## Background
A toy company sells through large retail chains, which reopen the price every year. It wants a radio-controlled, tracked toy robot that shoots suction darts, for play indoors. It will stand in the middle of the price range, so cost matters in every piece and every minute of assembly. The handset, charger and battery pack already exist.

## Goals
- Drive at 0.15 m/s or more, and turn on the spot on hard floors and on carpet.
- Turn the upper body under power, without end in either direction, one turn within 8 s, wherever the child has set the arms.
- Let the child pose the head and both arms by hand. They stay as set, and twisting them or the upper body by force does no harm.
- Carry five loaded darts and fire them one at a time from the handset.
- Show light in the eyes and on both flanks, and play sound from the upper body.
- Play for half an hour on a charge, at an average of 4 W.

## Constraints
- Packed without darts: at most 300 mm high, 230 mm long and 190 mm wide. Mass at most 1 kg.
- The pack is 4.8 V, 700 mAh, 58 x 51 x 15 mm and 85 g, with a two-pole plug that is parted for charging. Only a tool may give access to it, and opening it must leave no loose small part.
- EN 71-1 applies. No dart is shorter than 57 mm or leaves with more than 0.08 J.
- The robot survives five drops from 0.85 m onto a hard floor.
- Volume is 60,000 a year.
- The maker is an injection moulder with a hand assembly line. Its tool room allows at most two side slides in a mould, and it has no plastics welding.

## Design

## What the play asks

I work with 0.9 kg. A first estimate gives 0.8 kg, but my sum of the pieces comes out nearer 0.9.

Turning on the spot is the hardest drive duty. The weight rests on four lower wheels, 77 mm before and behind the middle, and the tracks stand 130 mm apart. At friction 0.5 each belt must pull 0.5 × 8.8 N × 77/130 = 2.6 N. Taken at the cleats' 24 mm radius, a little on the safe side, that is 0.063 N·m a side. Carpet, at friction 1.2, asks 0.15 N·m.

The waist's worst load is a child's hand: even 20 N at a shoulder, 60 mm from the axis, is 1.2 N·m.

## Four choices that shape the robot

| Choice | Taken | Alternative | Why it loses |
|---|---|---|---|
| Track drive | Three spur stages a side | Two stages, 20.8:1 | 1 mN·m × 20.8 × 0.8 = 0.017 N·m, against 0.063 |
| | | Worm, 94:1 | At 35 % efficiency it gives 0.033 N·m, and it locks when the toy is pushed |
| Power to the torso | Eight-way slip ring | Loose leads with a stop | The turn is no longer endless |
| | | Second pack above | 85 g more, and two packs to charge |
| Waist overload | Slipping clutch | Gears alone | 1.2 N·m puts 59 N on a tooth: 59/(3 × 0.5 × 0.3) = 131 MPa, too much for nylon |
| Firing | Five springs, one turning cylinder | Five separate releases | Five actuators, and at least six ways for them alone |

## Tracks that need no tensioner

Each side has a 130-size motor and three stages of 9 to 41 teeth, module 0.5: 94.5:1 in all. At 9,000 rpm the wheel turns at 95 rpm, which is 0.2 m/s at the belt's 20.6 mm radius. Torque is 1 mN·m × 94.5 × 0.7 = 0.066 N·m, and about 0.18 N·m at the 0.9 A limit. A fourth stage would cut the speed to 0.05 m/s.

The motors lie end to end across the hull. Their gears run on 2 mm steel pins, trapped between the two halves of one gearbox. A 3 mm steel axle carries each drive wheel.

The belt is one rubber loop, 25 mm wide, with 50 lugs inside that engage grooves in all three wheels. Moulded about 0.5 % short, it tensions itself. Separate links would mean 25 plates and 25 pins a side to assemble.

Each track frame sits on two 12.9 mm tubular spigots of the hull. A pad higher up bears on the hull's flank, so the track can't lean inward.

## A waist that turns without end

The waist has a third motor of the same type, three more of the same compound gears and an 81-tooth wheel. At 851:1 it turns at 63°/s, or 5.7 s a turn.

The wheel drives a hollow acetal spindle through two sprung detents. They slip at about 2 × 5.2 N × 0.88 × 16 mm = 0.15 N·m, and the torso asks about 0.03. At 0.2 N·m the tooth stress is only 22 MPa.

The spindle runs in the upper hull with 0.26 mm of diametral clearance, and the leads rise through it. Its square flange is trapped as the torso halves close.

## Arms and head that stay put

Rubber rings of 1.5 mm cord, squeezed to 1.2 mm, hold the neck, shoulders and elbows. The launcher arm weighs about 85 g, so it asks 0.83 N × 60 mm = 0.05 N·m. I expect the dry arm rings to hold 0.5 N·m, still to be tested. Shoulders move 81°, elbows 45° and the neck 45° each way, all between moulded stops.

If the arms could hang, a barrel more than 9° below level would meet the track as the torso turns, as a lowered left forearm would too, and the clutch would slip until the arm was raised. So the stops hold the upper arms at least 20° forward, and let the forearms drop no more than 15° below level. The elbow is then 129 mm up and 22 mm ahead of the shoulder. Where the barrel crosses the top of the belt it is at least 98 mm up, and the cleats run at 91.6 mm, which leaves about 7 mm. The child loses the hanging poses.

## Five shots from one small motor

Pushing in a dart compresses its own 0.2 N/mm spring by 13 mm, until a hook drops into the dart's groove. The force rises from 0.7 to 3.3 N, so the energy is 2.0 N × 13 mm = 0.026 J.

An N20 gearmotor turns the cylinder 72° a shot. One fixed lobe lifts each hook in turn, and a micro switch stops the cylinder where all five hooks lie slack. I estimate 0.06 N·m at the lobe. The motor is rated at 0.06 and reaches 0.16 at its current limit.

## Materials and moulds

At 60,000 a year moulds pay for nearly everything. The compound gear serves seven places, so one shape runs at 420,000 a year.

| Pieces | Material | Process | What it asks of the shape |
|---|---|---|---|
| Hull, torso, head, arms, frames, gearbox, wheels, cylinder | ABS | Injection moulding | Torso, head and gearbox split on their shafts' axes; about 0.6 to 1.5° draft on most walls |
| Blue trim, sight | ABS | Injection moulding | Coloured pieces in shallow seats or on pegs, no paint |
| Wheel faces | ABS | Moulding, plating | Back masked for cement |
| Flank inserts, visor | PC | Injection moulding | Tinted plates that draw straight |
| Compound gears, clutch, spindle, catches, plungers | Acetal | Injection moulding | Gates clear of running faces |
| Pinions, axle and waist gears, trip ring | PA6 | Injection moulding | The same |
| Belts | TPE | Injection moulding | Parted in the cleats' step |
| Darts | PP, TPE | Cup moulded over shaft | A barb holds the cup |
| Axles, idler pins | Steel C10C | Cold heading, zinc | Upset collar or head, knurls |
| Dart springs | Spring steel | Coiling | Closed ends |
| Boards; eye diffuser | FR4; PC film | Board making; die cutting | Flat outlines |

Motors, slip ring, switches, speaker, lamps, rubber rings, dowels and screws are bought.

## Eight ways up, four to the launcher

The pack feeds a slide switch, a resettable fuse and the main board in the hull. The slip ring's eight ways are two for sound, two for the launcher's motor, and one each for its switch, supply, lamps and ground. Four leads go on through the right shoulder and elbow. In the chest no plug fits another's socket.

## Closing it up, and opening it again

The spindle goes through the upper hull first. The hull then lies upside down while clutch, waist drive and gearbox go in. Tracks follow, then the belly pan with board and switch. Six screws release that pan with the tracks in place. The arms are built apart, the torso closes round them and the spindle, and the head closes round the neck. The battery door has two hooks and one captive screw.

## Check against the brief

- **Size:** met; 262 high, 201 long and 168 mm wide, where 300, 230 and 190 are allowed.
- **Mass:** about 0.9 kg by estimate; to be weighed.
- **Speed:** met on paper; 0.2 m/s against 0.15.
- **Turning on the spot:** not shown on a smooth floor; 0.063 of 0.066 N·m is too thin a margin on guessed friction, mass and efficiency. A grippy hard floor, at friction 0.8, needs 0.10 and carpet 0.15, which the motors give only in bursts, up to 0.18. Heat goes with the square of the torque, so turns on carpet may fill at most (0.066/0.15)² = 19 % of the time, and that only if the motors rest in between. The controller reckons this heat from their current and pauses the drive before they overheat. That doesn't meet the need, which stays open: the track motors must give 0.15/0.066 = 2.3 times the continuous torque, since gearing down to 0.15 m/s yields only 0.09 N·m. To be tested for heat.
- **Endless waist:** met on paper; 5.7 s a turn of the 8 allowed, and no pose between the arms' stops reaches a track. The lowest barrel clears the cleats by about 7 mm.
- **Posing and forced twisting:** to be tested.
- **Five single shots:** provided for; the gearmotor has no margin on its continuous rating. To be tested.
- **Darts:** met; 70 mm long (at least 57), 0.026 J (at most 0.08).
- **Light and sound:** provided for. The outer eye dots will be dimmer, since the lamps sit only 8 mm behind the diffuser.
- **Half an hour:** met on paper; 3.36 Wh / 4 W = 0.84 h, over the 0.5 h asked.
- **Pack access:** met; the pack and its plug, 58 × 57 × 15 mm together, fit the bay's 60 × 59 × 16 mm, and the screw stays in the door.
- **Drops and EN 71-1:** to be tested. The track spigots and the cemented trim worry me most: the spigots are reckoned to bear 650 N at 21 MPa, but whether a drop on one track stays within that force, and what pull the cement holds, must be shown before release.
- **Moulds and joining:** met; two slides at most, no welding.
- **Cost:** not costed; pieces, moulds and assembly minutes are still to be priced.

design.py (build123d, millimetres) builds the pieces and their assembly, and ends with product, the parts list, where each made piece names the folder of its shop programs. Its other words: bodies: what moves as one, the first standing still; joins: how the copies of a body hold; joints: a tree, each at 0 in the pose drawn; stops: copies that meet at the end of a range; couples: gears, screws, belts and cables; followers: pushed along until they touch; rolls: how it runs on the floor; springs: their two ends; cables: drawn only; order: each copy with the way it comes from, and how far; show: about six seconds of the product at work; along: threaded on before the wire is fixed; beside: lies by the product; limbs: a latch, tab or flap that bends as part of its piece; yearly: how many are made in a year; spec: the ratings, loads, sizes and flows of such a product; drives: what moves each axis; tools: tool points with their payload. Part 1 of 4:

FILE: design.py
"""Radio-controlled tracked toy robot with a five-dart launcher. It faces -Y; +X is its left side.
The handset and the USB charger are units in cases of their own, and are left out: the robot ends at its aerial and at the pack's plug."""

import math
from bisect import bisect
from functools import cache
from itertools import accumulate

from build123d import *


# ---- Moulding practice
WALL, THIN, RIB = 2.0, 1.8, 1.6
DRAFT, FINE, LEAST, SHUT_OFF = 1.0, 0.6, 0.55, 3  # degrees: on walls; on ribs and bosses; in bores; on the edges of notches, where steel shuts on steel
COVE, ROOT = 0.8, 0.5  # radii of the inside corners between walls, and at the roots of ribs
VESTIGE = 0.6  # the room that a gate's stub is given
PLAY, CEMENT, LEAD_IN = 0.25, 0.05, 0.3
PRESS, TIGHT = 0.04, 0.1  # interference in ABS, and in the tougher PA6 and acetal; where there is torque, a knurl or a flat carries it
POCKET = 0.7  # depth of the seats of the blue trim
SCREWS = {2.6: dict(pilot=2.1, clear=2.9, head=4.9, well=5.6, boss=5.4, skin=1.3),
          2.2: dict(pilot=1.8, clear=2.4, head=4.2, well=4.6, boss=4.4, skin=1.0)}
SEAT, SPIGOT = 2.0, 0.8  # the floor under a screw head; how far a boss enters its well

# ---- Tracks: outlines are (y, z) or (y, z, corner radius), halves are mirrored about y = 0
WHEEL_Y, WHEEL_Z, TOP_Z = 77, 24, 72
WHEEL_R, TOP_R, WHEEL_GROOVES, TOP_GROOVES = 19.5, 15.1, 14, 11
BELT_X, BELT_W, BELT_T, BELT_ARCH = 65, 25, 2.2, 300
BELT_STRETCH = 0.7  # each end of the free belt falls short of its wheel by this: fitted, it is 0.5 per cent longer and pulls with 3 N
LINKS, CLEAT_H, CLEAT_W, CLEAT_JOG, CLEAT_JOG_AT = 25, 2.3, 2.4, 2.6, 6.5  # one rubber loop, whose stepped cleats look like links
LUG_H, LUG_W, LUG_L = 1.7, 3.0, 11
WHEEL_IN, WHEEL_OUT, DISH, HUB_IN, HUB_D = 52.5, 77.5, 3.5, 63.5, 7
FACE_T, RIM_W, RIM_T, NUBS, SPOKES = 1.2, 2.6, 2.5, 10, 3
WHEEL_GATE_IN, WHEEL_GATE_D = 1.6, 1  # a wheel's gate lies this far inside its rim, under a groove in the back of its face
AXLE_D, AXLE_IN, AXLE_OUT, PIN_HEAD_D, PIN_HEAD_T = 3, 0.05, 71.5, 5.5, 1.2
COLLAR_D, COLLAR_T = 4.5, 1  # on the axle, in its gear
FRAME_IN, FRAME_OUT = 48.5, 50.5
FRAME = [(0, 15), (86, 15, 8), (86, 33, 8), (56, 38, 6), (24, 46, 6), (6, 80, 5)]
FRAME_SCREWS, FRAME_BOSS_X, FRAME_PAD_Z = [(-43, 28), (43, 28)], 56, 56
FRAME_SPIGOT_D, FRAME_SPIGOT_X, FLANK_RIB = 13, 53, (43, 4.5)  # the tubes that carry a track, and the ribs behind them: x, half spacing
FRAME_ARM = [(42, 16.5, 2), (82, 17.5, 5), (82, 30.5, 5), (42, 37, 2)]  # it stiffens the frame from its screw to the road wheel
POD_SCREWS, POD_BOSS_X, LAMP_AT, LAMP_X = [(0, 20), (0, 38)], 66, (0, 29), 66
POD_X, BLOCK_X, FORK_X, POD_WALL = 74, 78.5, 80, 1.4
POD = [(0, 12, 20), (31, 11), (34, 17), (54, 17), (55, 35), (62, 44), (41, 61), (33, 62), (28, 68.5), (21, 72), (17, 58), (10, 52), (0, 52)]
POD_BLOCK = [(13, 11.5), (30, 11.5), (33, 17.5), (53, 17.5), (54, 35), (56, 41), (40, 56.5), (31, 55.5), (29.5, 29), (24, 28)]
POD_WINDOW = [(39, 30), (47, 30), (47, 41), (39, 43)]
POD_NICHE, NICHE_DEEP = [(35, 20), (50, 20), (50, 26), (40, 25.5)], 0.8
POD_STEP = [(31, 16), (60, 16), (60, 27), (37, 27), (31, 21)]
POD_LEDGE, LEDGE_H = [(14.6, 12.4), (29.2, 12.4), (33, 23.5), (37.5, 26.8), (52.5, 26.8), (52.5, 29.3), (30.2, 28.4), (24.6, 27.2)], 0.9
POD_DIMPLES = [(41, 48.5), (48, 44.5)]
POD_GATE, POD_GATE_D = (7, 34), 2.5  # under a pocket in the back of the blue fork
FORK = [(0, 10), (10, 15), (12, 39), (25, 47), (31, 63), (22, 72), (19.5, 70), (13, 51), (0, 45)]
FORK_RIDGE, FORK_LINE_Z = 3.2, 31

# ---- Hull
HULL_X, HULL_SEAM, HULL_BOTTOM, BELLY_Z, BELLY_Y = 48, 20, 15, 9.3, 8
NOSE_Y, BOW_Y, TAIL_Y = -94.5, -60, 95
PRONG_ROOT_X, PRONG_TIP_X = 20, 37
DECK_AT, DECK_SLOPE, DECK_Z, PLINTH_Z = (-62, 44), 0.5, 64, 72
HUMP_AT, HUMP_SLOPE, HUMP_NOSE = (-28, 66.6), 0.46, [(-5, -55, 4.5), (5, -55, 4.5), (6, -46.5), (-6, -46.5)]
# Sloping faces, as (a point, the outward normal); those off the middle come in pairs
HUMP_FACE = ((0, -56.5, 47), (0, -1, 0.8))
HUMP_SIDES = [((10, -55, 47.5), (1, -0.72, 0.55)), ((30, 0, DECK_Z), (1, 0, 0.3))]
PLINTH_ENDS = [((0, 44, PLINTH_Z), (0, 1, 0.5)), ((0, -16, PLINTH_Z), (0, -1, 0.9))]
PLINTH_SIDES = [((34, 0, PLINTH_Z), (1, 0, 0.5)), ((34, -6, PLINTH_Z), (1, -1.3, 1)), ((34, 34, PLINTH_Z), (1, 1, 0.7))]
TAIL_DECK = [(50, 64), (95, 40)]
DECK_INSERT = [(31, 0, 1.5), (45.5, -0.5, 1.5), (45.5, 30.5, 1.5), (26.5, 30.5, 1.5)]  # x, and distance up the deck
HUMP_INSERT = [(-6, -18.5, 1), (6, -18.5, 1), (9.5, 0, 1), (-9.5, 0, 1)]
PRONG_PANEL, NOSE_R = [(26, -6.5), (35.5, -6.5), (36, -13), (29, -13)], 9
AXIS_Y, WAIST_R, WAIST_Z, FLUTE = 8, 29.5, 86, 1.1
WAIST_FLUTES = [(10, 21)]  # x from, to
HULL_SCREWS = [(x, y, z) for y, z, reach in ((-72, 26, 39.5), (-10, 50, 39.5), (84, 32, 40.5)) for x in (-reach, reach)]
BAY = (-30.5, -55, 30.5, 5)  # takes a 58 x 51 x 15 pack of four AA cells and its plug
BAY_TOP, DOOR_T, DOOR_LEDGE, DOOR_SCREW = 33.5, 2.4, 1.5, (36, -25)
DOOR_HOOKS, HOOK_W, HOOK_L, HOOK_T = (-48, -2), 8, 3.5, 1.6  # two hooks lie on the hull's floor, clear of the screw wells
CAPTIVE_D, CAPTIVE_L, CAPTIVE_WAIST, INSERT_D, INSERT_L = 3, 8, (2.3, 3.5), 4, 4  # the door's M3 screw, and its brass insert
CLIP_D, CLIP_T, INSERT_Z = 6, 0.6, HULL_BOTTOM + CAPTIVE_WAIST[1]  # a DIN 6799 clip on the screw's waist
PACK_Y, CELL_D, CELL_L = -28.5, 14.4, 51
PLUG_Y, PLUG_SIZE = 1, (24, 6, 7.5)  # a mated pair of two-pole JST SM connectors
BOARD_AT, BOARD_W, BOARD_L, BOARD_T = (0, -36, 40), 64, 40, 1.6
BOARD_HOLES = [(-28.5, -16.5), (28.5, -16.5), (-28.5, 16.5), (28.5, 16.5)]
XH, PH, SOCKET_H = 2.5, 2, 7  # pitches and height of upright JST sockets
WIRE_D, PACK_WIRE_D = 0.9, 1.3  # 28 and 24 AWG
SOCKETS = {"switch": (-21, 16.3, XH), "pack": (-12, 16.3, XH), "right motor": (-4, 16, PH), "left motor": (4, 16, PH), "waist motor": (20, 16, PH),
           "torso": (16, 10.3, PH), "left lamp": (26.5, 3, PH), "right lamp": (-26.5, 3, PH)}
TORSO_WAYS = ["SOUND1", "SOUND2", "FIRE1", "FIRE2", "VM", "LAMPS", "INDEX", "GND"]  # through the slip ring
SWITCH_AT, SWITCH_HOLES, SWITCH_TRAVEL = (-22, 19, 18), 15, 3

# ---- Gearing: module 0.5, stages of 9 to 41 teeth, the waist's last of 9 to 81
MODULE, PINION_Z, GEAR_Z, WAIST_GEAR_Z, BACKLASH, GEAR_SHIFT = 0.5, 9, 41, 81, 0.1, 0.45
GEAR_W, PINION_W, PINION_L, GEAR_HUB, STAGE, GEAR_PIN = 3, 5.5, 5, 0.4, 4.5, 2
GEAR_HUB_D, GEAR_GATE_R, GATE_POCKET_D = 5.8, 1.5, 4.2  # a compound gear is gated on its pinion's end; each face that this end meets has a pocket for the stub
CENTRES = MODULE * (PINION_Z + GEAR_Z) / 2
GEAR_Y = [WHEEL_Y - k * CENTRES for k in (3, 2, 1)]  # motor, first gear, second gear
MOTOR_X, FIRST_GEAR_X, AXLE_GEAR_X, GEAR_PIN_X = 30.5, 37, 28, (24, 20)
GEARBOX = [(0, 30), (42, 30, 2.6), (42, 66.3, 2.6), (34.7, 66.3), (34.7, 91, 2.6), (0, 91)]
GEARBOX_H = 12.5
GEARBOX_RIBS = [(2, 31, 3.4, GEAR_Y[0] + 3), (10, 31, 11.4, GEAR_Y[0] + 10), (25, 31, 26.4, GEAR_Y[1]),
                (MOTOR_X + 0.1, 31, MOTOR_X + 1.5, GEAR_Y[0] + 7),
                (22.8, GEAR_Y[1] - 1.9, 28.3, GEAR_Y[1] + 1.9), (37.6, GEAR_Y[1] - 1.9, 41, GEAR_Y[1] + 1.9),
                (18.8, GEAR_Y[2] - 1.9, 23.8, GEAR_Y[2] + 1.9), (33.1, GEAR_Y[2] - 1.6, 37.5, GEAR_Y[2] + 1),
                (18.2, WHEEL_Y - 4, 20.2, 90), (28.3, WHEEL_Y, 29.8, 90)]  # they carry the motor, the two pins and the axle, clear of its gear's gate
GEARBOX_SCREWS, GEARBOX_POSTS = [(0, 54), (0, 83.4)], [(-11, 58), (11, 82)]
WAIST_PIN_A = (MODULE * (PINION_Z + WAIST_GEAR_Z) / 2 - 0.08, AXIS_Y)  # set close, since the waist gear floats away under load
LONG_PIN_L, LONG_PIN_Z, PIN_SEAT_D = 28, 41, GEAR_PIN + 0.04
WAIST_PIN_B = (WAIST_PIN_A[0] + 0.6 * CENTRES, AXIS_Y + 0.8 * CENTRES)
WAIST_MOTOR = (WAIST_PIN_A[0] - 0.8 * CENTRES, AXIS_Y + 0.6 * CENTRES)
CASE_Z, WAIST_GEARS_Z, WAIST_WHEEL_Z = 42, 44.5, 59
CASE_EARS = [[(-35, 14, 5), (-10, 10), (-10, 26), (-35, 26, 5)], [(9, 24), (25, 24), (23, 40.5, 5), (11, 40.5, 5)]]
GUARD, GUARD_T = [(-21.4, -13.4, 21), (9, -13.4, 21), (41.3, 3, 11), (41.3, 29.4, 11), (-21.4, 29.4, 21)], 1.6  # the wall round the waist's gears
CASE_LEADS, PACK_LEADS = (-2.2, AXIS_Y - 1), (-20, BAY[3] - 3.4)  # the holes for the leads
CASE_SCREWS, CASE_BOSS_Z = [(17, 34.3), (-29, 20)], 60
SPINDLE_D, SPINDLE_END, SPINDLE_TOP, SPINDLE_KEY, SPINDLE_FLANGE_Z, SPINDLE_SCREW_R = 24, 60, 93, 36, 88.3, 9
CLUTCH_R, CLUTCH_Z, CLUTCH_NOTCHES, CLUTCH_ARM_T, CLUTCH_ARM_ARC, DETENT, DETENT_RAMP = 16, 57, 12, 2, 65, 0.8, 30
SLIP_RING_D, SLIP_RING_L, SLIP_ROTOR_D, SLIP_FLATS, SLIP_FLOAT = 12.4, 12.5, 5, 3.2, 0.45

# ---- Torso: outlines are (x, z); rows are (z, half width, depth behind the waist axis, depth before it, fullness)
TRUNK = [(96, 33, 33, 33, 2), (116, 33, 33, 33, 2), (128, 34.5, 33, 34, 2.1), (140, 37, 33, 36.5, 2.2), (152, 38, 32, 39, 2.2),
         (164, 38, 31, 39, 2.2), (172, 37, 29, 35.5, 2.2), (179, 34, 26, 29, 2.2), (187, 28, 20, 20, 2.2)]
VEST = [(124, 27, 27, 26, 2.4), (134, 38, 33, 35, 2.6), (144, 43, 35.5, 41, 3), (154, 45, 36, 44.5, 3.2), (164, 45, 35.5, 43.5, 3.2),
        (173, 45, 33, 38, 3.2), (180, 44, 28, 31, 3), (185, 42, 20, 22, 3), (188, 39, 13, 14, 3)]
TORSO_WALL, SKIRT_Z, TRUNK_TOP, VEST_TOP = THIN, 98.5, 184.5, 186.5
SKIRT_NOTCH = (11, 90, 24, 104.5)
NECKLINE = [(0, 156), (4, 159), (20, 175, 8), (25, 195), (0, 195)]
MIDRIFF = [(0, 112), (32, 112), (4, 141), (0, 143)]
BELLY_PLATE = [(0, 96), (9, 96), (9, 105), (3, 117.5), (0, 117.5)]
CHEVRON = [(0, 126), (2, 126), (10, 133.5), (7, 136.5), (0, 131)]
CHEST_FACET = [(18, 160.5, 0.8), (22, 151.5, 0.8), (39, 158.5, 0.8), (36, 177, 0.8)]
BELLY_FACET = [(13.4, 131, 0.6), (7, 122.3, 0.6), (12, 117.5, 0.6), (25.5, 117.5, 0.6)]
NECK_FACET = [(0, 170.5, 0.6), (16, 182.5, 0.6), (-16, 182.5, 0.6)]
FACET_T = 1.4
DOME_Z, DOME_D, DOME_SEAT, DOME_H = 150, 20.5, 37, 9
DOME_R = (DOME_D ** 2 / 4 + DOME_H ** 2) / (2 * DOME_H)
SHOULDER_Z, SHOULDER_X, SHOULDER_R, SHOULDER_WALL = 158, 46, 18, 3
NECK_D, NECK_TOP, POST_D, NECK_RANGE, COLLAR_NOTCH = 41, 188, 22, 45, (10, 14.5)
TORSO_SCREWS = [(x, z, deep) for reach, z, deep in ((21, 113, 8), (27, 172, 16)) for x in (-reach, reach)]
KEEPER_GAP = 5  # the two keepers of the spindle's flange stand this far apart, clear of the stub of its gate
SPEAKER_Z, SPEAKER_D, SPEAKER_RING_D, SPEAKER_SEAT = 146, 28, 30.8, -28
TORSO_BOARD_AT, TORSO_BOARD, TORSO_BOARD_HOLES = (0, 130, 20), (36, 18, 1.2), [(-14, -4.5), (14, -4.5)]
TORSO_SOCKETS = {"slip ring": (0, -4.5, PH), "speaker": (-10.5, 4, XH), "launcher": (0, 4, PH), "eyes": (9.5, 4, PH)}  # no plug fits another's socket
# Rubber friction rings, squeezed by a fifth: in an elbow by its screw, in the neck and the shoulders in a groove, by a split bore with flared edges
RING_CORD, RING_GAP, RING_GROOVE, JOURNAL_PLAY, FLARE = 1.5, 1.2, 2, 0.2, 0.5
CHIN_T = 3.4  # the head's floor, which bears on the neck's ring
NECK_FLANGE_Z, NECK_RING_Z = NECK_TOP + CHIN_T + PLAY, NECK_TOP + CHIN_T / 2

# ---- Head: outlines are (x, z) from its centre
HEAD_Z, HEAD_R = 221, 38
CHIN = NECK_TOP - HEAD_Z
VISOR = [(0, -17.2), (9.6, -16, 20), (18, -12.8, 10), (26.8, -0.5, 2), (19.3, 19.8, 1), (8, 10.7, 3), (0, 10.7)]
BAND_W, BAND_T, BAND_END, BAND_STEPS = 14, 2.8, 4, (14, 21, 28, 35, 42)
# The crest: degrees before the crown, half width, height
CREST = [(-6, 4, 2), (2, 6.5, 4.2), (14, 6.5, 4.6), (28, 5.8, 4.8), (40, 5, 4.6), (47, 3.8, 3.6), (51, 1.4, 1.2)]
EAR_TILT, EAR_PEG, EAR_GROOVES = -11, 4, 6
EAR = [(0, 30), (14.7, 30), (14.5, 37.4, 0.8), (13, 37.9), (10.6, 41.3, 1), (8.6, 41.6), (8.3, 42.2), (0, 42.5)]  # radius, distance from the head's centre
HEAD_SCREWS = [(x, z, 8) for reach, z in ((11, 27), (20, -20)) for x in (-reach, reach)]
EYE_SCREWS, EYE_BOSS, EYE_MASK_H, EYE_BOARD_T = [(0, 17.5), (0, -22.5)], 22, 10.5, 1.2
EYE_PLATE = [(0, -26), (5, -26, 2), (7, -13, 2), (21, -10.5, 3), (21, 9, 3), (7, 12, 2), (5, 21, 2), (0, 21)]
EYE_X, EYE_Z, EYE_DOTS, EYE_SOCKET = 11, -1, 4.4, (0, -11)
MASK_T, DIFFUSER, DIFFUSER_R, DIFFUSER_SEAT = 1.2, (37, 16, 0.5), 3, 0.2

# ---- Arms: outlines are (forward, up) from the shoulder axis, or from the elbow axis on a forearm
ARM_X, LEFT_POSE, RIGHT_POSE = 62.5, 48, 22
ARM_RANGE, ELBOW_RANGE = (20, 101), (-35, 10)  # at both lower stops the barrel still passes 7 above the tracks as the torso turns
PAULDRON = [(29, 0, 5), (32.5, 11, 6), (15, 22, 28), (-7, 28.5, 9), (-16.5, 21, 7), (-13.5, 6, 5), (2, 5, 10)]
UPPER_ARM = [(-9, 12, 3), (0, -16, 6), (0, -30.5, 3), (22, -30.5, 3), (22, 12, 3)]
ARM_PANEL = [(-5, 12, 1), (2.5, -18.3, 1), (17.5, -18.3, 1), (13.5, 12, 1)]
PAULDRON_W, UPPER_ARM_W, PANEL_W, DRUM_W = 16, 12, 15, 13.5  # half widths
ARM_DOT, PAULDRON_STUDS = (5, -3.5), [(30.3, 4), (31.2, 9)]
CAP = [(-13, 1.5, 1.2), (-10, 4, 2.4), (-3, 6, 3), (6, 6.5, 3), (14, 8.5, 3.9), (21, 9, 4.5), (25, 8, 4.2), (27.5, 3.5, 2)]  # forward, half width, height
CAP_END = 26.6
ELBOW, DRUM_R, TONGUE_R, TONGUE_W = (11, -35), 16.5, 13.5, 8
NECK_H = 8.5  # half height of the forearm's neck
DISC_T, DISC_MARKS, PLUG_D, DISC_PEG_R, BEZEL = 2.8, 8, 11, 13, (13.2, 1.4)
STUB_D, STUB_L, STUB_SCREW_R, STUB_WEB = 18, 3.4, 5.4, 26  # the web is the half angle of a boss's root
RETAINER_R, RETAINER_T, RETAINER_HUB, KEY_L, STOP_R = 12, 2.6, 0.8, 4.5, 15.5
ARM_SCREWS = [(23, 8.5), (-6, 19)]
FOREARM = [(4, 15), (20, 18, 30), (32, 19.4, 30), (41, 18.8)]  # forward, radius
FOREARM_PLATE = [(12, -12, 2), (30, -14, 2), (39, -4, 2), (39, 6, 2), (30, 12, 2), (12, 10, 2)]
FOREARM_SLOTS, FOREARM_SCREWS, WRIST_R, WRIST_END = (27, 34.5), [(28, 9), (28, -9)], 16.7, 47
CUFF, CUFF_R = (41.3, 50), 19
FIST, FIST_END, THUMB, THUMB_END = (-11, -14.5, 14, 14.5, 7), 68, (-15.5, 0, -3, 9, 2), 65
FINGER_LINES, JOINT_LINE, KNUCKLES = (-4, 4), 0, (-7.6, 0, 7.6)
LAUNCHER = [(4, 15.2), (24, 19.3, 60), (41, 20.8), (70.4, 20.9, 0.6)]
SLEEVE = [(32, 21.6), (41, 22.3), (64, 22.3), (69.8, 21.9, 0.8)]  # the fluted sleeve on the barrel, and its outline with the tab
SLEEVE_PLAN = [(41, -25), (75, -25), (75, 25), (41, 25), (41, 0), (34, -3, 1), (34, -10, 1), (41, -13)]
MUZZLE_R, FRONT_U = 14.8, 71
LAUNCHER_GROOVES, LAUNCHER_SCREWS = [(0, 4.5), (12.5, 15), (-15.5, -13)], [(60.4, 19.2), (60.4, -19.2), (25.7, -13)]
LAUNCHER_SEAT = 5  # the heads lie outside the catches' path
SIGHT = [(0, 0), (1.8, 0), (3, 15), (3.2, 17), (4, 18), (4, 30, 0.6), (0, 30)]  # radius, length
SIGHT_FOOT, SIGHT_TILT, SIGHT_PEG_U = (18.5, 19), 14, 29

# ---- Launcher: distances from the elbow axis
BORES, BORE_R, TUBE_D, BORE_D, CHAMBER_D = 5, 10.5, 7, 4.25, 5.05  # neighbouring darts stand 12.3 apart, clear of each other's cups
GEARMOTOR_U, PLATE_U, CROWN_U, CYLINDER_U, STEP_U, HOOK_U, TIP_U, DISC_U, MUZZLE_U = 31.5, 34, 36, 39, 57.5, 59, 65, 68, 77
CYLINDER_R, CORE_D, FINGER_R, FINGER_T, FINGER_W, TIP_W, HOOK_R = 8.6, 9, BORE_R + 3.6, 2.2, 7.2, 2.4, BORE_R + 1.2
LIFT, LOBE_ARC, LOADING_R, TRIPPING_R = 1.9, 20, 17.3, 18.3  # the lobe's height and half angle; the room that a lifted finger needs
CROWN_R, THRUST_R, THRUST_T, THRUST_PLAY = 17.8, 17, 1.2, 0.2  # the crown's flange, and the lugs of the shells that it runs between
CYLINDER_SCREW_R, TRIP_U, STROKE, PLUNGER_L = 6.4, 65.3, 14, 2
INDEX_R, INDEX_H, INDEX_RAMP, INDEX_TRAVEL = 11.5, 1.2, 30, 1.1  # the five cams that press the index switch
INDEX_SWITCH, INDEX_AT, INDEX_HOLES = (4.8, 8.6, 3), (29.5, 12.6), [(-0.8, -2), (-0.8, 2)]  # forward, up, across
SPRING_WIRE, SPRING_D, SPRING_COILS, SPRING_FREE, SPRING_FITTED = 0.35, 4.7, 9, 23, STEP_U - PLUNGER_L - CROWN_U
DART_D, DART_L, DART_GROOVE, GROOVE_DEPTH, CUP_D, CUP_L = 4, 66, (14.5, 17), 0.85, 12, 9
DARTS = [(-144, -243, 143, "Pink"), (-146, -232, 137, "Pink"), (-142, -229, 122, "Orange"), (-141, -222, 109, "Orange"), (-134, -231, 104, "Pink"),
         (-126, -240, 101, "Orange"), (-118, -243, 98, "Orange"), (-113, -243, 91, "Orange"), (-99, -248, 94, "Orange"), (-94, -257, 89, "Orange")]


# ======== Modelling aids

def tan(degrees):
    return math.tan(math.radians(degrees))


def polar(r, degrees):
    return r * math.cos(math.radians(degrees)), r * math.sin(math.radians(degrees))


def both(half):
    """A whole outline from its half on the side of the positive first coordinate."""
    whole = [*half, *((-p[0], *p[1:]) for p in half[::-1] if p[0])]
    bent = lambda a, b, c: abs((b[0] - a[0]) * (c[1] - b[1]) - (b[1] - a[1]) * (c[0] - b[0])) > 1e-6
    return [p for k, p in enumerate(whole) if bent(whole[k - 1], p, whole[(k + 1) % len(whole)])]


def flipped(points, way=-1):
    return [(way * p[0], *p[1:]) for p in points]


def rect(x0, y0, x1, y1, r=0):
    return [(x0, y0, r), (x1, y0, r), (x1, y1, r), (x0, y1, r)]


def sector(r, start, end):
    """A fan of straight edges that encloses the sector of radius r."""
    return [(0, 0), *(polar(1.1 * r, start + (end - start) * k / 6) for k in range(7))]


def outline(points, inset=0.0, z=0.0):
    """The closed wire through corners (x, y) or (x, y, radius), moved inward by inset."""
    if sum(a[0] * b[1] - a[1] * b[0] for a, b in zip(points, [*points[1:], points[0]])) < 0:
        points = points[::-1]
    spots, corners = [Vector(p[0], p[1], z) for p in points], []
    for k, p in enumerate(points):
        before, after = (spots[k] - spots[k - 1]).normalized(), (spots[(k + 1) % len(spots)] - spots[k]).normalized()
        turn = math.atan2(before.cross(after).Z, before.dot(after))
        inward = Vector(-before.Y - after.Y, before.X + after.X).normalized()
        tip = spots[k] + inward * (inset / math.cos(turn / 2))
        if len(p) > 2 and p[2]:
            r = max(p[2] - math.copysign(1, turn) * inset, 0.3)
            leg, rise = r * abs(math.tan(turn / 2)), math.copysign(r / math.cos(turn / 2) - r, turn)
            corners.append((tip - before * leg, tip + inward * rise, tip + after * leg))
        else:
            corners.append((tip,))
    edges = []
    for k, corner in enumerate(corners):
        edges += [Edge.make_three_point_arc(*corner)] if len(corner) > 1 else []
        edges.append(Edge.make_line(corner[-1], corners[(k + 1) % len(corners)][0]))
    return Wire(edges)


def drawn(low, high):
    """The solid between two like wires: flat faces between their lines, cones between their arcs."""
    sides = []
    for a, b in zip(low.edges(), high.edges()):
        if a.geom_type == GeomType.LINE:
            sides.append(Face(Wire.make_polygon([a @ 0, a @ 1, b @ 1, b @ 0])))
        elif math.dist(tuple(a.arc_center)[:2], tuple(b.arc_center)[:2]) < 1e-6:
            axis = Axis(a.arc_center, (0, 0, math.copysign(1, (a @ 0 - a.arc_center).cross(a % 0).Z)))
            sides.append(Face.revolve(Edge.make_line(a @ 0, b @ 0), math.degrees(a.length / a.radius), axis))
        else:
            sides.append(Face.make_surface_from_curves(a, b))
    return Solid(Shell([Face(low), *sides, Face(high)])).fix()


def prism(points, z0, z1, inset=0.0, draft=DRAFT, at=Plane.XY, edge=0.0):
    """The outline at z0, drawn to z1; it narrows on the way by the draft, or widens if that is negative. edge rounds the far end."""
    solid = drawn(outline(points, inset, z0), outline(points, inset + abs(z1 - z0) * tan(draft), z1))
    if edge:
        solid = solid.fillet(edge, [e for e in solid.edges() if abs(e.center().Z - z1) < 1e-4])
    return solid.moved(at.location)


def turned(profile, at=Plane.XY):
    """The outline (radius, height) revolved about the plane's normal."""
    return Solid.revolve(Face(outline(profile)).moved(Plane.XZ.location), 360, Axis.Z).moved(at.location)


def peg(spot, d, z0, z1, draft=FINE, at=Plane.XY, lead=0.0):
    """A round pin of diameter d at z0, drawn to z1 like a prism. lead flares the end at z0, as a hole's mouth, or chamfers it if negative."""
    plane = Plane((spot[0], spot[1], z0), x_dir=(1, 0, 0), z_dir=(0, 0, 1 if z1 > z0 else -1))
    length = abs(z1 - z0)
    r0, r1 = d / 2, d / 2 - length * tan(draft)
    if lead:
        solid = turned([(0, 0), (r0 + lead, 0), (r0, abs(lead)), (r1, length), (0, length)], plane)
    else:
        solid = Solid.make_cone(r0, r1, length, plane) if draft else Solid.make_cylinder(r0, length, plane)
    return solid.moved(at.location)


def ball(r):
    return Solid.make_sphere(r, angle1=-90, angle2=90)


def slab(z0, z1, at=Plane.XY):
    return prism(rect(-300, -300, 300, 300), z0, z1, draft=0, at=at)


def gem(faces, inset=0.0):
    """The convex solid behind planes given as (point, outward normal), each moved inward by inset."""
    solid = Solid.make_box(400, 400, 400, Plane((-200, -200, -200)))
    for point, normal in faces:
        normal = Vector(normal).normalized()
        solid = solid.split(Plane(Vector(point) - normal * inset, z_dir=normal), Keep.BOTTOM)
    return solid


def paired(faces):
    return [*faces, *(((-p[0], *p[1:]), (-n[0], *n[1:])) for p, n in faces)]


def one(shapes):
    """Several solids as one shape."""
    return Part(Compound([s for shape in shapes for s in shape.solids()]).wrapped)


def joined(first, *others):
    return one([first.fuse(*others)] if others else [first])


def cut(*solids):
    add(list(solids), mode=Mode.SUBTRACT)


def creases(solid, way=1):
    """The sharp ridges of a solid, or with way -1 its sharp valleys."""
    normals, found = {}, []
    for face in solid.faces():
        for edge in face.edges():
            normal = face.normal_at(edge @ 0.5)
            if way * normal.cross(normals.setdefault(edge, normal)).dot(edge % 0.5) > 0.3:
                found.append(edge)
    return found


def coved(room, mouth, r=COVE):
    """A room with its ridges rounded, but for those of its open face at the height mouth: cut out of a piece, it leaves round inside corners."""
    return room.solid().fillet(r, [e for e in creases(room.solid()) if abs(e.center().Z - mouth) > 1e-3])


def footed(solid, *heights):
    """The solid with a radius at the foot of all that stands on its faces at these heights."""
    return solid.solid().fillet(ROOT, [e for e in creases(solid.solid(), -1) if any(abs(e.center().Z - z) < 1e-3 for z in heights)])


def feet(solid, *posts):
    """The sharp valleys where round posts, each (place, diameter), stand on a curved wall."""
    return [e for e in creases(solid.solid(), -1) for spot, d in posts
            if all(0 < math.dist(spot, (v.X, v.Y)) - d / 2 < 1 for v in e.positions((0, 0.5, 1)))]


def level(y0, y1, side, draft=FINE):
    """A layer from y0 to y1 that is drawn along z, to one side."""
    return prism(rect(-99, y0, 99, y1), 0, side * 60, draft=draft)


def around(solid, count, start=0.0):
    return [solid.moved(Rot(0, 0, start + 360 * k / count)) for k in range(count)]


ALONG_X = Plane((0, 0, 0), x_dir=(0, 1, 0), z_dir=(1, 0, 0))
ALONG_Y = Plane((0, 0, 0), x_dir=(1, 0, 0), z_dir=(0, 1, 0))
SIDES = (-1, 1)
ORIGIN = (0, 0)


def pilot(spot, face, root, d=2.6):
    return peg(spot, SCREWS[d]["pilot"], face, root, LEAST, lead=LEAD_IN)


def boss_body(spot, face, root, d=2.6):
    return peg(spot, SCREWS[d]["boss"], face, root, -FINE, lead=-LEAD_IN)


def boss(spot, face, root, d=2.6):
    """A screw boss from its face to the wall at root, with its pilot hole."""
    return boss_body(spot, face, root, d) - pilot(spot, face, root, d)


def well(spot, face, root, d=2.6):
    """The tube that meets a boss at face: it takes the boss's end, and carries the screw's head."""
    size, way = SCREWS[d], math.copysign(1, root - face)
    return peg(spot, size["well"] + 2 * size["skin"], face - way * SPIGOT, root, -FINE)


def well_holes(spot, face, root, d=2.6, seat=SEAT):
    size, way = SCREWS[d], math.copysign(1, root - face)
    draft = FINE if seat > SEAT else 0
    return [peg(spot, size["well"], face + way * seat, root, -FINE),
            peg(spot, size["clear"] + 2 * (seat + 1) * tan(draft), face - way, face + way * (seat + 1), draft),
            peg(spot, size["boss"] + 0.2, face, face - way * 2 * SPIGOT, 0)]


def gland(d, z0, z1, at):
    """The split bore round a friction ring of bore d. Its parting edges flare out past the free ring, so the shells squeeze it as they close."""
    r = d / 2 + RING_GAP
    mouth = [(r + FLARE, 0), (r - 1.2, 4.5), (1.2 - r, 4.5), (-r - FLARE, 0), (1.2 - r, -4.5), (r - 1.2, -4.5)]
    return joined(peg(ORIGIN, 2 * r, z0, z1, 0, at), prism(mouth, z0, z1, draft=0, at=at))


def journal(d):
    """The diameter of the lands beside the groove of a friction ring of bore d."""
    return d + 2 * RING_GAP - JOURNAL_PLAY


def section(x, y0, y1, z0, z1, n, slope, side, mid):
    """The outline across X at x: y0 to y1 wide at height mid, z0 to z1 high. n: 2 an ellipse, 3 full. Both halves lean in from mid by slope, the draft."""
    y, half = (y0 + y1) / 2, (y1 - y0) / 2
    high = (z1 if side > 0 else z0) - mid
    lean = min(slope * abs(high), 0.6 * half)
    turns = [k * math.pi / 400 for k in range(401)]
    rise = [abs(math.sin(t)) ** (2 / n) if 0 < k < 400 else 0 for k, t in enumerate(turns)]
    fine = [Vector(x, y + (half - lean * r) * math.copysign(abs(math.cos(t)) ** (2 / n), math.cos(t)), mid + high * r) for t, r in zip(turns, rise)]
    run = [0, *accumulate((b - a).length for a, b in zip(fine, fine[1:]))]
    spots = [(bisect(run, s := run[-1] * k / 12) - 1, s) for k in range(1, 12)]
    points = [fine[0], *(fine[i] + (fine[i + 1] - fine[i]) * ((s - run[i]) / (run[i + 1] - run[i])) for i, s in spots), fine[-1]]
    ways = [Vector(0, -lean, way * high).normalized() * (run[-1] / 12) for way in (1, -1)]
    return Wire([Edge.make_spline(points, ways, parameters=list(range(13)), scale=False), Edge.make_line((x, y0, mid), (x, y1, mid))])


def even(rows, count):
    """Rows at even steps, on curves that pass through the given ones and never overshoot them."""
    steps = [math.hypot(b[0] - a[0], max(abs(v - u) for u, v in zip(a[1:4], b[1:4]))) for a, b in zip(rows, rows[1:])]
    rates = [[(v - u) / h for u, v in zip(a, b)] for a, b, h in zip(rows, rows[1:], steps)]
    slopes = [rates[0], *([2 * p * q / (p + q) if p * q > 0 else 0 for p, q in zip(a, b)] for a, b in zip(rates, rates[1:])), rates[-1]]
    out = []
    for i in range(count):
        s, k = i * sum(steps) / (count - 1), 0
        while k < len(steps) - 1 and s > steps[k]:
            s, k = s - steps[k], k + 1
        t, h = s / steps[k], steps[k]
        out.append([(1 + 2 * t) * (1 - t) ** 2 * a + t * (1 - t) ** 2 * h * p + t * t * (3 - 2 * t) * b + t * t * (t - 1) * h * q
                    for a, b, p, q in zip(rows[k], rows[k + 1], slopes[k], slopes[k + 1])])
    return out


def half_body(rows, side, inset=0.0, past=0.0):
    """Half of a smooth body along Y through rows (y, half width, depth below, depth above, fullness), moved inward by inset. It reaches past z = 0 by past."""
    rows, wires = even(rows, 14), []
    for k, (y, *sizes, n) in enumerate(rows):
        a, b = rows[max(k - 1, 0)], rows[min(k + 1, len(rows) - 1)]
        half, below, above = (size - inset * math.hypot(1, (b[i + 1] - a[i + 1]) / (b[0] - a[0])) for i, size in enumerate(sizes))
        wires.append(section(y, -half, half, -below, above, n, tan(1.5), side, -side * past))
    return Solid.make_loft(wires).moved(Rot(0, 0, 90))


def teeth(count):
    """The face of an involute spur gear with a tooth on +X; a pinion's profile is shifted out and its tips are cut back, a wheel's is shifted in."""
    (shift, addendum), angle, pitch = (GEAR_SHIFT, 0.85) if count == PINION_Z else (-GEAR_SHIFT, 1), math.radians(20), MODULE * count / 2
    base, tip, root = pitch * math.cos(angle), pitch + MODULE * (addendum + shift), pitch - MODULE * (1.25 - shift)
    involute = lambda a: math.tan(a) - a
    thick = MODULE * (math.pi / 2 + 2 * shift * math.tan(angle)) - (BACKLASH if count > PINION_Z else BACKLASH / 2)
    half = lambda r: math.degrees(thick / (2 * pitch) + involute(angle) - involute(math.acos(min(base / r, 1))))
    radii, edges = (root, (root + tip) / 2, tip), []
    for k in range(count):
        at = 360 * k / count
        up, down = ([polar(r, at + way * half(r)) for r in radii] for way in (-1, 1))
        edges += [Edge.make_three_point_arc(*up), Edge.make_line(up[2], down[2]), Edge.make_three_point_arc(*down[::-1]),
                  Edge.make_line(down[0], polar(root, at + 360 / count - half(root)))]
    return Face(Wire(edges))


# ======== Tracks: these pieces have z outward from the robot's middle

@cache
def belt_arcs():
    """The free belt's middle line, anticlockwise from the rear wheel: (centre, radius, first angle, last angle)."""
    low, top = WHEEL_R + BELT_T / 2, TOP_R + BELT_T / 2
    end, crest = WHEEL_Y - BELT_STRETCH, TOP_Z - BELT_STRETCH
    a, b, span = BELT_ARCH - low, BELT_ARCH - top, math.hypot(end, crest - WHEEL_Z)
    toward = math.atan2(crest - WHEEL_Z, -end) + math.acos((a * a + span * span - b * b) / (2 * a * span))
    y, z = end + a * math.cos(toward), WHEEL_Z + a * math.sin(toward)
    first, last = math.degrees(math.atan2(WHEEL_Z - z, end - y)), math.degrees(math.atan2(crest - z, -y))
    return [((end, WHEEL_Z), low, -90, first), ((y, z), BELT_ARCH, first, last), ((0, crest), top, last, 180 - last),
            ((-y, z), BELT_ARCH, 180 - last, 180 - first), ((-end, WHEEL_Z), low, 180 - first, 270)]


def belt_line(out=0.0, z=0.0):
    arcs = [Edge.make_three_point_arc(*(Vector(*centre, z) + Vector(polar(r + out, a)) for a in (a0, (a0 + a1) / 2, a1)))
            for centre, r, a0, a1 in belt_arcs()]
    return Wire([*arcs, Edge.make_line(arcs[-1] @ 1, arcs[0] @ 0)])


def belt_places(count):
    """Even places round the belt from the middle of its ground run, each with x pointing outward."""
    ground = WHEEL_Y - BELT_STRETCH
    runs = [ground, *(r * math.radians(a1 - a0) for _, r, a0, a1 in belt_arcs()), ground]
    ends, places = list(accumulate(runs)), []
    for k in range(count):
        s = ends[-1] * k / count
        n = bisect(ends, s)
        if n in (0, len(runs) - 1):
            places.append(Location((s - (ends[-1] if n else 0), WHEEL_Z - belt_arcs()[0][1], 0), -90))
        else:
            centre, r, a0, _ = belt_arcs()[n - 1]
            angle = a0 + math.degrees((s - ends[n - 1]) / r)
            places.append(Location(Vector(centre) + Vector(polar(r, angle)), angle))
    return places


def belt_band(out, parting, reach=BELT_W / 2):
    """All that lies inside a face of the belt, in two lengths that are drawn from the parting to the edges."""
    drafted = lambda z: belt_line(out - math.copysign(abs(z - parting) * tan(FINE), out), z)
    return [drawn(belt_line(out, parting), drafted(side * reach)) for side in SIDES]


def make_belt():
    """Its outside is parted in the cleats' step and its inside through the lugs, so both draw straight."""
    half, top = BELT_W / 2, BELT_T / 2 + CLEAT_H
    bar = lambda shift: [(0, shift - CLEAT_W / 2 - 0.3), (top, shift - CLEAT_W / 2 + 0.2), (top, shift + CLEAT_W / 2 - 0.2),
                         (0, shift + CLEAT_W / 2 + 0.3)]
    cleat = joined(prism(bar(0), CLEAT_JOG_AT, -half, draft=FINE), prism(bar(CLEAT_JOG), CLEAT_JOG_AT, half, draft=FINE),
                   prism([*bar(0)[:2], *bar(CLEAT_JOG)[2:]], CLEAT_JOG_AT - 1, CLEAT_JOG_AT + 1, 0.1, draft=0))
    tooth = [(0, -LUG_W / 2 - 0.3), (-BELT_T / 2 - LUG_H, -LUG_W / 2 + 0.4), (-BELT_T / 2 - LUG_H, LUG_W / 2 - 0.4), (0, LUG_W / 2 + 0.3)]
    lug = joined(*(prism(tooth, 0, side * LUG_L / 2, draft=FINE) for side in SIDES))
    nicks = [prism(rect(-3, y - 0.7, 3, y + 0.7), side * (half - 2.5), side * (half + 1), draft=-FINE) for side, y in ((-1, 2.6), (1, -0.6))]
    with BuildPart() as belt:
        add(belt_band(BELT_T / 2 + 0.05, CLEAT_JOG_AT))
        cut(*belt_band(-BELT_T / 2 - 0.05, 0, half + 1))
        cut(*(nick.moved(place) for place in belt_places(LINKS) for nick in nicks))
        add([cleat.moved(place) for place in belt_places(LINKS)])
        add([lug.moved(place) for place in belt_places(2 * LINKS)])
    return belt.part


def dish(r, lift):
    """The conical outer face of a wheel of radius r, from its rim to its axis."""
    return [(r - RIM_W - 0.4, WHEEL_OUT + lift), (HUB_D / 2 + 1, WHEEL_OUT - DISH + lift), (0, WHEEL_OUT - DISH + lift)]


def wheel_room(r, wall=0.0):
    inner, lift = r - LUG_H - 1.7 + wall, wall - THIN
    step = BELT_X - LUG_L / 2 - PLAY + lift
    return turned([(0, WHEEL_IN - 1), (r - THIN + wall, WHEEL_IN - 1), (r - THIN + wall - 0.1, step, COVE), (inner, step),
                   (inner - 0.25, WHEEL_OUT + lift - 0.1, COVE), *dish(r, lift)[1:]])


def wheel(r, grooves):
    groove = [(r + 1, -LUG_W / 2 - 0.6), (r - LUG_H - 0.3, -LUG_W / 2, ROOT), (r - LUG_H - 0.3, LUG_W / 2, ROOT), (r + 1, LUG_W / 2 + 0.6)]
    with BuildPart() as drum:
        with BuildSketch(Plane.XZ):
            Polygon((0, WHEEL_IN), (r + 0.08, WHEEL_IN), (r - 0.25, WHEEL_OUT), *dish(r, 0), align=None)
        revolve(axis=Axis.Z)
        cut(wheel_room(r), *around(prism(groove, BELT_X - LUG_L / 2 - PLAY, WHEEL_OUT + 1, draft=-FINE), grooves))
        add([peg(ORIGIN, HUB_D, HUB_IN, WHEEL_OUT - DISH - 0.5, -FINE), peg(ORIGIN, 3, WHEEL_OUT - DISH - 0.5, WHEEL_OUT - DISH + 1.2, 0)])
        cut(peg(ORIGIN, AXLE_D - PRESS, HUB_IN, AXLE_OUT, 0, lead=LEAD_IN))  # pressed home on the pin's tip, it keeps 0.35 of end float
    return drum.part


def make_road_wheel():
    return wheel(WHEEL_R, WHEEL_GROOVES)


def make_top_wheel():
    return wheel(TOP_R, TOP_GROOVES)


def gate_groove(r):
    """It takes the stub of the wheel's gate, however the face is turned"""
    middle, half, top = r - WHEEL_GATE_IN, WHEEL_GATE_D / 2, WHEEL_OUT + VESTIGE
    return turned([(middle - half - 0.2, WHEEL_OUT), (middle + half + 0.2, WHEEL_OUT), (middle + half, top), (middle - half, top)])


def wheel_face(r, nubs):
    """A bright rim with three fan spokes, which lies in the wheel's dish."""
    base, floor, inner = WHEEL_OUT + CEMENT, WHEEL_OUT - DISH + CEMENT, r - RIM_W
    with BuildPart() as face:
        add(turned([(r - 0.3, base), (r - 0.4, base + RIM_T, 0.8), (inner + 0.2, base + RIM_T, 0.6), (inner - 0.1, base + FACE_T),
                    (HUB_D / 2 + 0.6, floor + FACE_T),
                    (HUB_D / 2 + 0.3, floor + 2.8, 0.4), (2.7, floor + 2.8), (2.4, floor + 2.2), (1.6, floor + 3.2, 1), (0, floor + 3.2),
                    *dish(r, CEMENT)[::-1]]))
        band = peg(ORIGIN, 2 * inner - 1.2, floor - 1, base + 4, 0) - peg(ORIGIN, HUB_D + 2.4, floor - 1, base + 4, 0)
        cut(*around(prism(sector(r, 28, 92), floor - 1, base + 4, draft=0) & band, SPOKES))
        for share in ((0.55, 0.74) if nubs else (0.66,)):
            reach = share * inner
            cut(*around(prism([(reach - 0.5, -0.3 * reach), (reach + 0.9, -0.3 * reach), (reach + 0.9, 0.1 * reach), (reach + 0.1, 0.28 * reach)],
                              floor - 1, base + 4, draft=0), SPOKES))
        cut(peg(ORIGIN, 3.1, floor, floor + 1.3, 0), gate_groove(r))
        if nubs:
            add(around(prism(rect(r - 1, -1, r + 1.5, 1, 0.6), base, base + RIM_T - 0.6, draft=0), nubs))
    return face.part


def make_road_wheel_face():
    return wheel_face(WHEEL_R, NUBS)


def make_top_wheel_face():
    return wheel_face(TOP_R, 0)


WHEELS = [(-WHEEL_Y, WHEEL_Z), (WHEEL_Y, WHEEL_Z), (0, TOP_Z)]
PIN_SEAT = FRAME_IN + PIN_HEAD_T + 0.1


def frame_hollows():
    """What is open toward the hull: the sockets for its spigots, the seats of the pins' heads, the way of the lamp's lead."""
    return [*(peg(spot, FRAME_SPIGOT_D + 0.15, FRAME_IN, FRAME_BOSS_X, lead=LEAD_IN) for spot in FRAME_SCREWS),
            peg(LAMP_AT, 3.6, FRAME_IN - 1, LAMP_X + 1),
            *(peg(spot, PIN_HEAD_D + 0.5, FRAME_IN - 1, PIN_SEAT, 0) for spot in WHEELS)]


def frame_arms(gap=0.0):
    return [prism(flipped(FRAME_ARM, way), FRAME_OUT - 1, WHEEL_IN - 0.5 + gap, -gap) for way in SIDES]


def make_inner_frame():
    """Its bores are greased; they run at 0.015 m/s under 0.3 MPa."""
    with BuildPart() as frame:
        add([prism(both(FRAME), FRAME_IN, FRAME_OUT), *frame_arms()])
        add([peg(spot, HUB_D + 0.4, FRAME_OUT - 1, HUB_IN - PLAY) for spot in WHEELS])
        add([peg(spot, FRAME_SPIGOT_D + 3.4, FRAME_OUT - 1, FRAME_BOSS_X + SEAT) for spot in FRAME_SCREWS])
        add([boss(spot, POD_BOSS_X, FRAME_OUT) for spot in POD_SCREWS] + [peg(LAMP_AT, 6.2, FRAME_OUT - 1, LAMP_X)])
        add(peg((0, FRAME_PAD_Z), 6, FRAME_IN, HULL_X - (FRAME_PAD_Z - 3 - HULL_SEAM) * tan(DRAFT)))  # it bears on the hull, so the track can't lean
        cut(*frame_hollows(), *(peg(spot, AXLE_D + 0.2, HUB_IN, FRAME_IN, -FINE) for spot in WHEELS))
        cut(*(peg(spot, SCREWS[2.6]["clear"], FRAME_IN, FRAME_BOSS_X + 3, 0) for spot in FRAME_SCREWS))
    return frame.part


def pod_body(inset=0.0, cove=0.0):
    """The outer frame's form: a box in the track's triangle, a raised block at each end, and the fork between them."""
    start = FRAME_OUT - bool(inset)
    blocks = [prism(flipped(POD_BLOCK, way), POD_X - 3, BLOCK_X - inset, inset + 0.3, 3, edge=0 if inset else 0.8) for way in SIDES]
    forms = [prism(both(POD), start, POD_X - inset, inset, FINE), *blocks, prism(both(FORK), start, FORK_X - inset, inset - 0.1, FINE)]
    if cove:  # each block's room steps down behind its niche
        steps = [prism(flipped(POD_STEP, way), 0, FORK_X, draft=-FINE) for way in SIDES]
        lower = [block & slab(0, BLOCK_X - NICHE_DEEP - inset) for block in blocks]
        forms[1:3] = [block - step for block, step in zip(blocks, steps)] + lower
        forms = [coved(form, form.bounding_box().min.Z, cove) for form in forms]
    if not inset:  # the blocks and the fork run into the box with a radius
        forms[0] = footed(joined(slab(start, POD_X), *forms[1:]), POD_X) & prism(both(POD), start, POD_X + 1, draft=FINE)
    body = joined(*forms)
    hollows = [prism(flipped(points, way), BLOCK_X - deep - inset, FORK_X, -inset, -2) for points, deep in ((POD_WINDOW, 4), (POD_NICHE, NICHE_DEEP))
               for way in SIDES]
    return body.cut(*hollows)


def make_outer_frame():
    with BuildPart() as frame:
        add([pod_body(), *(prism(flipped(POD_LEDGE, way), BLOCK_X - 1, BLOCK_X + LEDGE_H, draft=8) for way in SIDES)])
        cut(pod_body(POD_WALL, POD_WALL / 2), *frame_arms(PLAY))
        add([well(spot, POD_BOSS_X, FORK_X - 1) for spot in POD_SCREWS])
        cut(*(hole for spot in POD_SCREWS for hole in well_holes(spot, POD_BOSS_X, FORK_X + 1)), peg(LAMP_AT, 5, FORK_X - 3, FORK_X + 1, 0))
        cut(*(peg(spot, 2.6, BLOCK_X - 0.6, BLOCK_X + 1, 0) for way in SIDES for spot in flipped(POD_DIMPLES, way)))
    return frame.part


def fork_pocket():
    """It takes the stub of the outer frame's gate"""
    return peg(POD_GATE, POD_GATE_D + 1, FORK_X, FORK_X + VESTIGE, SHUT_OFF)


def make_fork_insert():
    """The blue Y on the outer frame: it hides the screws, and the lamp shines through it."""
    base = FORK_X + CEMENT
    with BuildPart() as insert:
        add(prism(both(FORK), base, base + FORK_RIDGE, 0.8, 4))
        add(gem(paired([((0, 0, base + FORK_RIDGE - 0.1), (0.06, 0, 1))]) + [((0, FORK_LINE_Z, base + FORK_RIDGE), (0, -0.07, 1))]),
            mode=Mode.INTERSECT)
        cut(prism(rect(-8, FORK_LINE_Z - 0.5, 8, FORK_LINE_Z + 0.5), base + 1.8, base + 4, draft=0), fork_pocket())
        add([peg(spot, 5.6, base, base - 1.2, 0) - peg(spot, 3.4, base, base - 1.2, 0) for spot in POD_SCREWS])
    return insert.part


IDLER_PIN = [(0, FRAME_IN), (PIN_HEAD_D / 2 - LEAD_IN, FRAME_IN), (PIN_HEAD_D / 2, FRAME_IN + LEAD_IN), (PIN_HEAD_D / 2, FRAME_IN + PIN_HEAD_T),
             (AXLE_D / 2, FRAME_IN + PIN_HEAD_T),
             (AXLE_D / 2, AXLE_OUT - LEAD_IN), (AXLE_D / 2 - LEAD_IN, AXLE_OUT), (0, AXLE_OUT)]


def make_idler_pin():
    """Knurled at its tip, where it is pressed into a wheel"""
    with BuildPart() as pin:
        with BuildSketch(Plane.XZ):
            Polygon(*IDLER_PIN, align=None)
        revolve(axis=Axis.Z)
    return pin.part

AXLE = [(0, AXLE_IN), (AXLE_D / 2 - LEAD_IN, AXLE_IN), (AXLE_D / 2, AXLE_IN + LEAD_IN), (AXLE_D / 2, AXLE_GEAR_X - COLLAR_T),
        (COLLAR_D / 2, AXLE_GEAR_X - COLLAR_T), (COLLAR_D / 2, AXLE_GEAR_X), (AXLE_D / 2, AXLE_GEAR_X), *IDLER_PIN[-3:]]


def make_axle():
    """Knurled under its wheel, and under its gear, which stops on the collar. The two axles meet end to end, so each is the other's anvil
    when a wheel is pressed on, and the gearbox takes none of that force"""
    with BuildPart() as axle:
        with BuildSketch(Plane.XZ):
            Polygon(*AXLE, align=None)
        revolve(axis=Axis.Z)
    return axle.part


# ======== Hull: these pieces stand as in the robot, but for the blue inserts, which lie flat

DECK = Plane((0, *DECK_AT), x_dir=(1, 0, 0), z_dir=(0, -DECK_SLOPE, 1))
HUMP = Plane((0, *HUMP_AT), x_dir=(1, 0, 0), z_dir=(0, -HUMP_SLOPE, 1))
WAIST = (0, AXIS_Y)


def flanks(way):
    """The hull's upright faces, which lean in from the seam upward (1) or downward (-1)."""
    lean = way * tan(DRAFT)
    return paired([((HULL_X, 0, HULL_SEAM), (1, 0, lean)), ((HULL_X, TAIL_Y - 4, HULL_SEAM), (1, 1, 2 * lean))]) + [
        ((0, NOSE_Y, HULL_SEAM), (0, -1, 3 * lean)), ((0, TAIL_Y, HULL_SEAM), (0, 1, lean))]


def bow_notch(way, inset):
    """The gap between the two prongs."""
    run, lean = (BOW_Y - NOSE_Y, PRONG_TIP_X - PRONG_ROOT_X), -way * tan(3)
    return gem(paired([((PRONG_ROOT_X, BOW_Y, HULL_SEAM), (*run, lean * math.hypot(*run)))]) + [((0, BOW_Y, HULL_SEAM), (0, 1, lean))], -inset)


def softened(solid, r, keep):
    """The solid with its edges rounded, but for those at the height keep."""
    return solid.fillet(r, [e for e in solid.edges() if abs(e.center().Z - keep) > 1e-3 and not blend(solid, e)])


def blend(solid, edge):
    """Whether the faces on both sides of the edge run into each other without a crease."""
    first, second = (face.normal_at(edge @ 0.5) for face in solid.faces() if edge in face.edges())
    return first.dot(second) > 0.9999


@cache
def upper_hull_body(inset=0.0):
    low = HULL_SEAM - inset - bool(inset)
    foot, (y0, z0), (y1, z1) = ((0, 0, low), (0, 0, -1)), *TAIL_DECK
    wedge = gem([*flanks(1), foot, (DECK.origin, DECK.z_dir), ((0, 0, DECK_Z), (0, 0, 1)), ((0, y0, z0), (0, z0 - z1, y1 - y0))], inset)
    sunk, top = ((0, 0, 40), (0, 0, -1)), ((0, 0, PLINTH_Z), (0, 0, 1))
    hump = gem([sunk, top, (HUMP.origin, HUMP.z_dir), HUMP_FACE, ((0, 0, 0), (0, 1, 0)), *paired(HUMP_SIDES)], inset)
    plinth = gem([sunk, top, *PLINTH_ENDS, *paired(PLINTH_SIDES)], inset)
    wedge = (wedge - bow_notch(1, inset)).solid()
    brow = [e for e in wedge.edges().filter_by(Axis.X) if e.center().Y < NOSE_Y + 15 and e.center().Z > HULL_SEAM + 2]
    wedge = wedge.fillet(NOSE_R - inset, brow)
    if not inset:
        wedge, hump, plinth = softened(wedge, 1.8, low), softened(hump, 1.2, 40), softened(plinth, 1.2, 40)
    raised = joined(hump, plinth) & gem([*flanks(1), ((0, BOW_Y + 2.5, HULL_SEAM), (0, -1, 0))], inset + 0.5)
    return joined(wedge, raised, peg(WAIST, 2 * (WAIST_R + 0.1 - inset - FLUTE / 2 * bool(inset)), DECK_Z - 4, WAIST_Z - 0.2 - inset, 0.5))


def waist_flutes(z0, z1, at):
    """The upright recesses round the waist, as a plan about its axis."""
    strips = [rect(x0, y0, x1, y0 + 30) for x0, x1 in WAIST_FLUTES for y0 in (-36, 6)]
    return [prism(flipped(points, way), z0, z1, draft=-FINE, at=at) for points in (*strips, rect(25, -5, 35, 5)) for way in SIDES]


def axle_slots():
    """Open at the seam; their edges lean, so that the mould's halves shut on a slope"""
    low, top = HULL_SEAM - 1, WHEEL_Z + 2.2
    foot = 2 + (top - low) * tan(SHUT_OFF)
    return [prism([(WHEEL_Y - foot, low), (WHEEL_Y + foot, low), (WHEEL_Y + 2, top, 1.8), (WHEEL_Y - 2, top, 1.8)],
                  way * (HULL_X - 4), way * (HULL_X + 1), draft=0, at=ALONG_X) for way in SIDES]


def spindle_bore():
    return peg(WAIST, SPINDLE_D + PLAY, WAIST_Z - 0.2, WAIST_WHEEL_Z, lead=LEAD_IN)


def pin_seat(spot, mouth, bottom):
    """A drawn hole that fits a gear pin at its bottom."""
    return peg(spot, PIN_SEAT_D + 2 * abs(bottom - mouth) * tan(LEAST), mouth, bottom, LEAST, lead=LEAD_IN)


def lamp_ports():
    return [peg(LAMP_AT, 3.6, way * (HULL_X + 1), way * (HULL_X - 3), 0, ALONG_X) for way in SIDES]


def upper_hull_room():
    """The hollow round the screw bosses, the gear pins' posts, the ribs behind the spigots and the spindle's sleeve, with its corners rounded"""
    thrust, pin_end, mouth = WAIST_WHEEL_Z + GEAR_W + PLAY, LONG_PIN_Z + LONG_PIN_L + 0.2, HULL_SEAM - WALL - 1
    rib_x, apart = FLANK_RIB
    bosses = [*(((x, y), z, DECK_Z) for x, y, z in HULL_SCREWS), *((spot, CASE_BOSS_Z, PLINTH_Z) for spot in CASE_SCREWS),
              *((spot, WHEEL_Z + GEARBOX_H, DECK_Z) for spot in GEARBOX_POSTS)]
    posts = [(WAIST_PIN_A, thrust), (WAIST_PIN_B, thrust - STAGE)]
    inside = [boss_body(*place) for place in bosses] + [peg(spot, GEAR_HUB_D, face, WAIST_Z, -FINE) for spot, face in posts]
    inside += [prism(flipped(rect(rib_x, y + step - 0.5, HULL_X, y + step + 0.5), way), HULL_SEAM + 1, DECK_Z, draft=-LEAST)
               for y, _ in FRAME_SCREWS for step in (-apart, apart) for way in SIDES]
    inside += [peg(WAIST, SPINDLE_D + 3.8, thrust, WAIST_Z, -FINE),
               *(fin.moved(Pos(*WAIST)) for fin in around(prism(rect(13, -0.6, 18.5, 0.6), thrust, WAIST_Z, draft=-FINE), 4, 45))]
    holes = [pilot(*place) for place in bosses]
    for spot, face in posts:
        holes += [peg(spot, GATE_POCKET_D, face, face + VESTIGE, 0), pin_seat(spot, face + VESTIGE, pin_end), peg(spot, GEAR_PIN - 0.5, pin_end, WAIST_Z)]
    room = coved(coved(upper_hull_body(WALL), mouth, WALL / 2).cut(*inside), mouth, ROOT)
    return joined(room, *(hole & upper_hull_body(WALL) for hole in holes))


def make_upper_hull():
    with BuildPart() as hull:
        add(upper_hull_body())
        core = peg(WAIST, 2 * (WAIST_R - FLUTE), PLINTH_Z, WAIST_Z, 0.5)
        cut(*(flute - core for flute in waist_flutes(PLINTH_Z + 0.2, WAIST_Z, Plane((*WAIST, 0)))))
        add(prism(HUMP_NOSE, DECK_AT[1], DECK_Z, draft=4) & upper_hull_body(-0.7))
        cut(upper_hull_room(), *axle_slots())
        cut(prism(HUMP_INSERT, -POCKET, 2, -0.1, -30, HUMP), *(prism(flipped(DECK_INSERT, way), -POCKET, 2, -0.1, -30, DECK) for way in SIDES))
        cut(*(prism(flipped(PRONG_PANEL, way), -0.6, 2, 0, -30, DECK) for way in SIDES))
        cut(spindle_bore(), *lamp_ports())
        for way in SIDES:  # each track hangs on two tubular spigots, which bear a drop's 650 N with 21 MPa; the bosses in them only take the screws
            root, tip = way * (HULL_X - 1), way * FRAME_SPIGOT_X
            add([(peg(spot, FRAME_SPIGOT_D - 0.1, tip, root, -FINE, lead=-LEAD_IN) - peg(spot, FRAME_SPIGOT_D - 3.3, tip, root)).moved(ALONG_X.location)
                 for spot in FRAME_SCREWS])
            add([peg(spot, SCREWS[2.6]["boss"] + 0.2, root, way * FRAME_BOSS_X, at=ALONG_X) for spot in FRAME_SCREWS])
            cut(*(pilot(spot, way * FRAME_BOSS_X, way * (HULL_X - 0.5)).moved(ALONG_X.location) for spot in FRAME_SCREWS))
    return hull.part


@cache
def lower_hull_body(inset=0.0):
    rim = ((0, 0, HULL_SEAM + inset + bool(inset)), (0, 0, 1))
    pan = (gem([*flanks(-1), rim, ((0, 0, HULL_BOTTOM), (0, 0, -1))], inset) - bow_notch(-1, inset)).solid()
    belly = gem([*flanks(-1), ((0, 0, HULL_SEAM - 1 + inset), (0, 0, 1)), ((0, 0, BELLY_Z), (0, 0, -1)),
                 ((0, BELLY_Y, HULL_BOTTOM), (0, -1, -tan(DRAFT)))], inset)
    body = joined(pan, belly).solid()
    upright = [e for e in body.edges() if abs((e @ 1).Z - (e @ 0).Z) > 4 and e.center().Z > HULL_BOTTOM - 1 and abs(e.center().Y - BELLY_Y) > 1]
    return body if inset else body.fillet(1.8, upright)
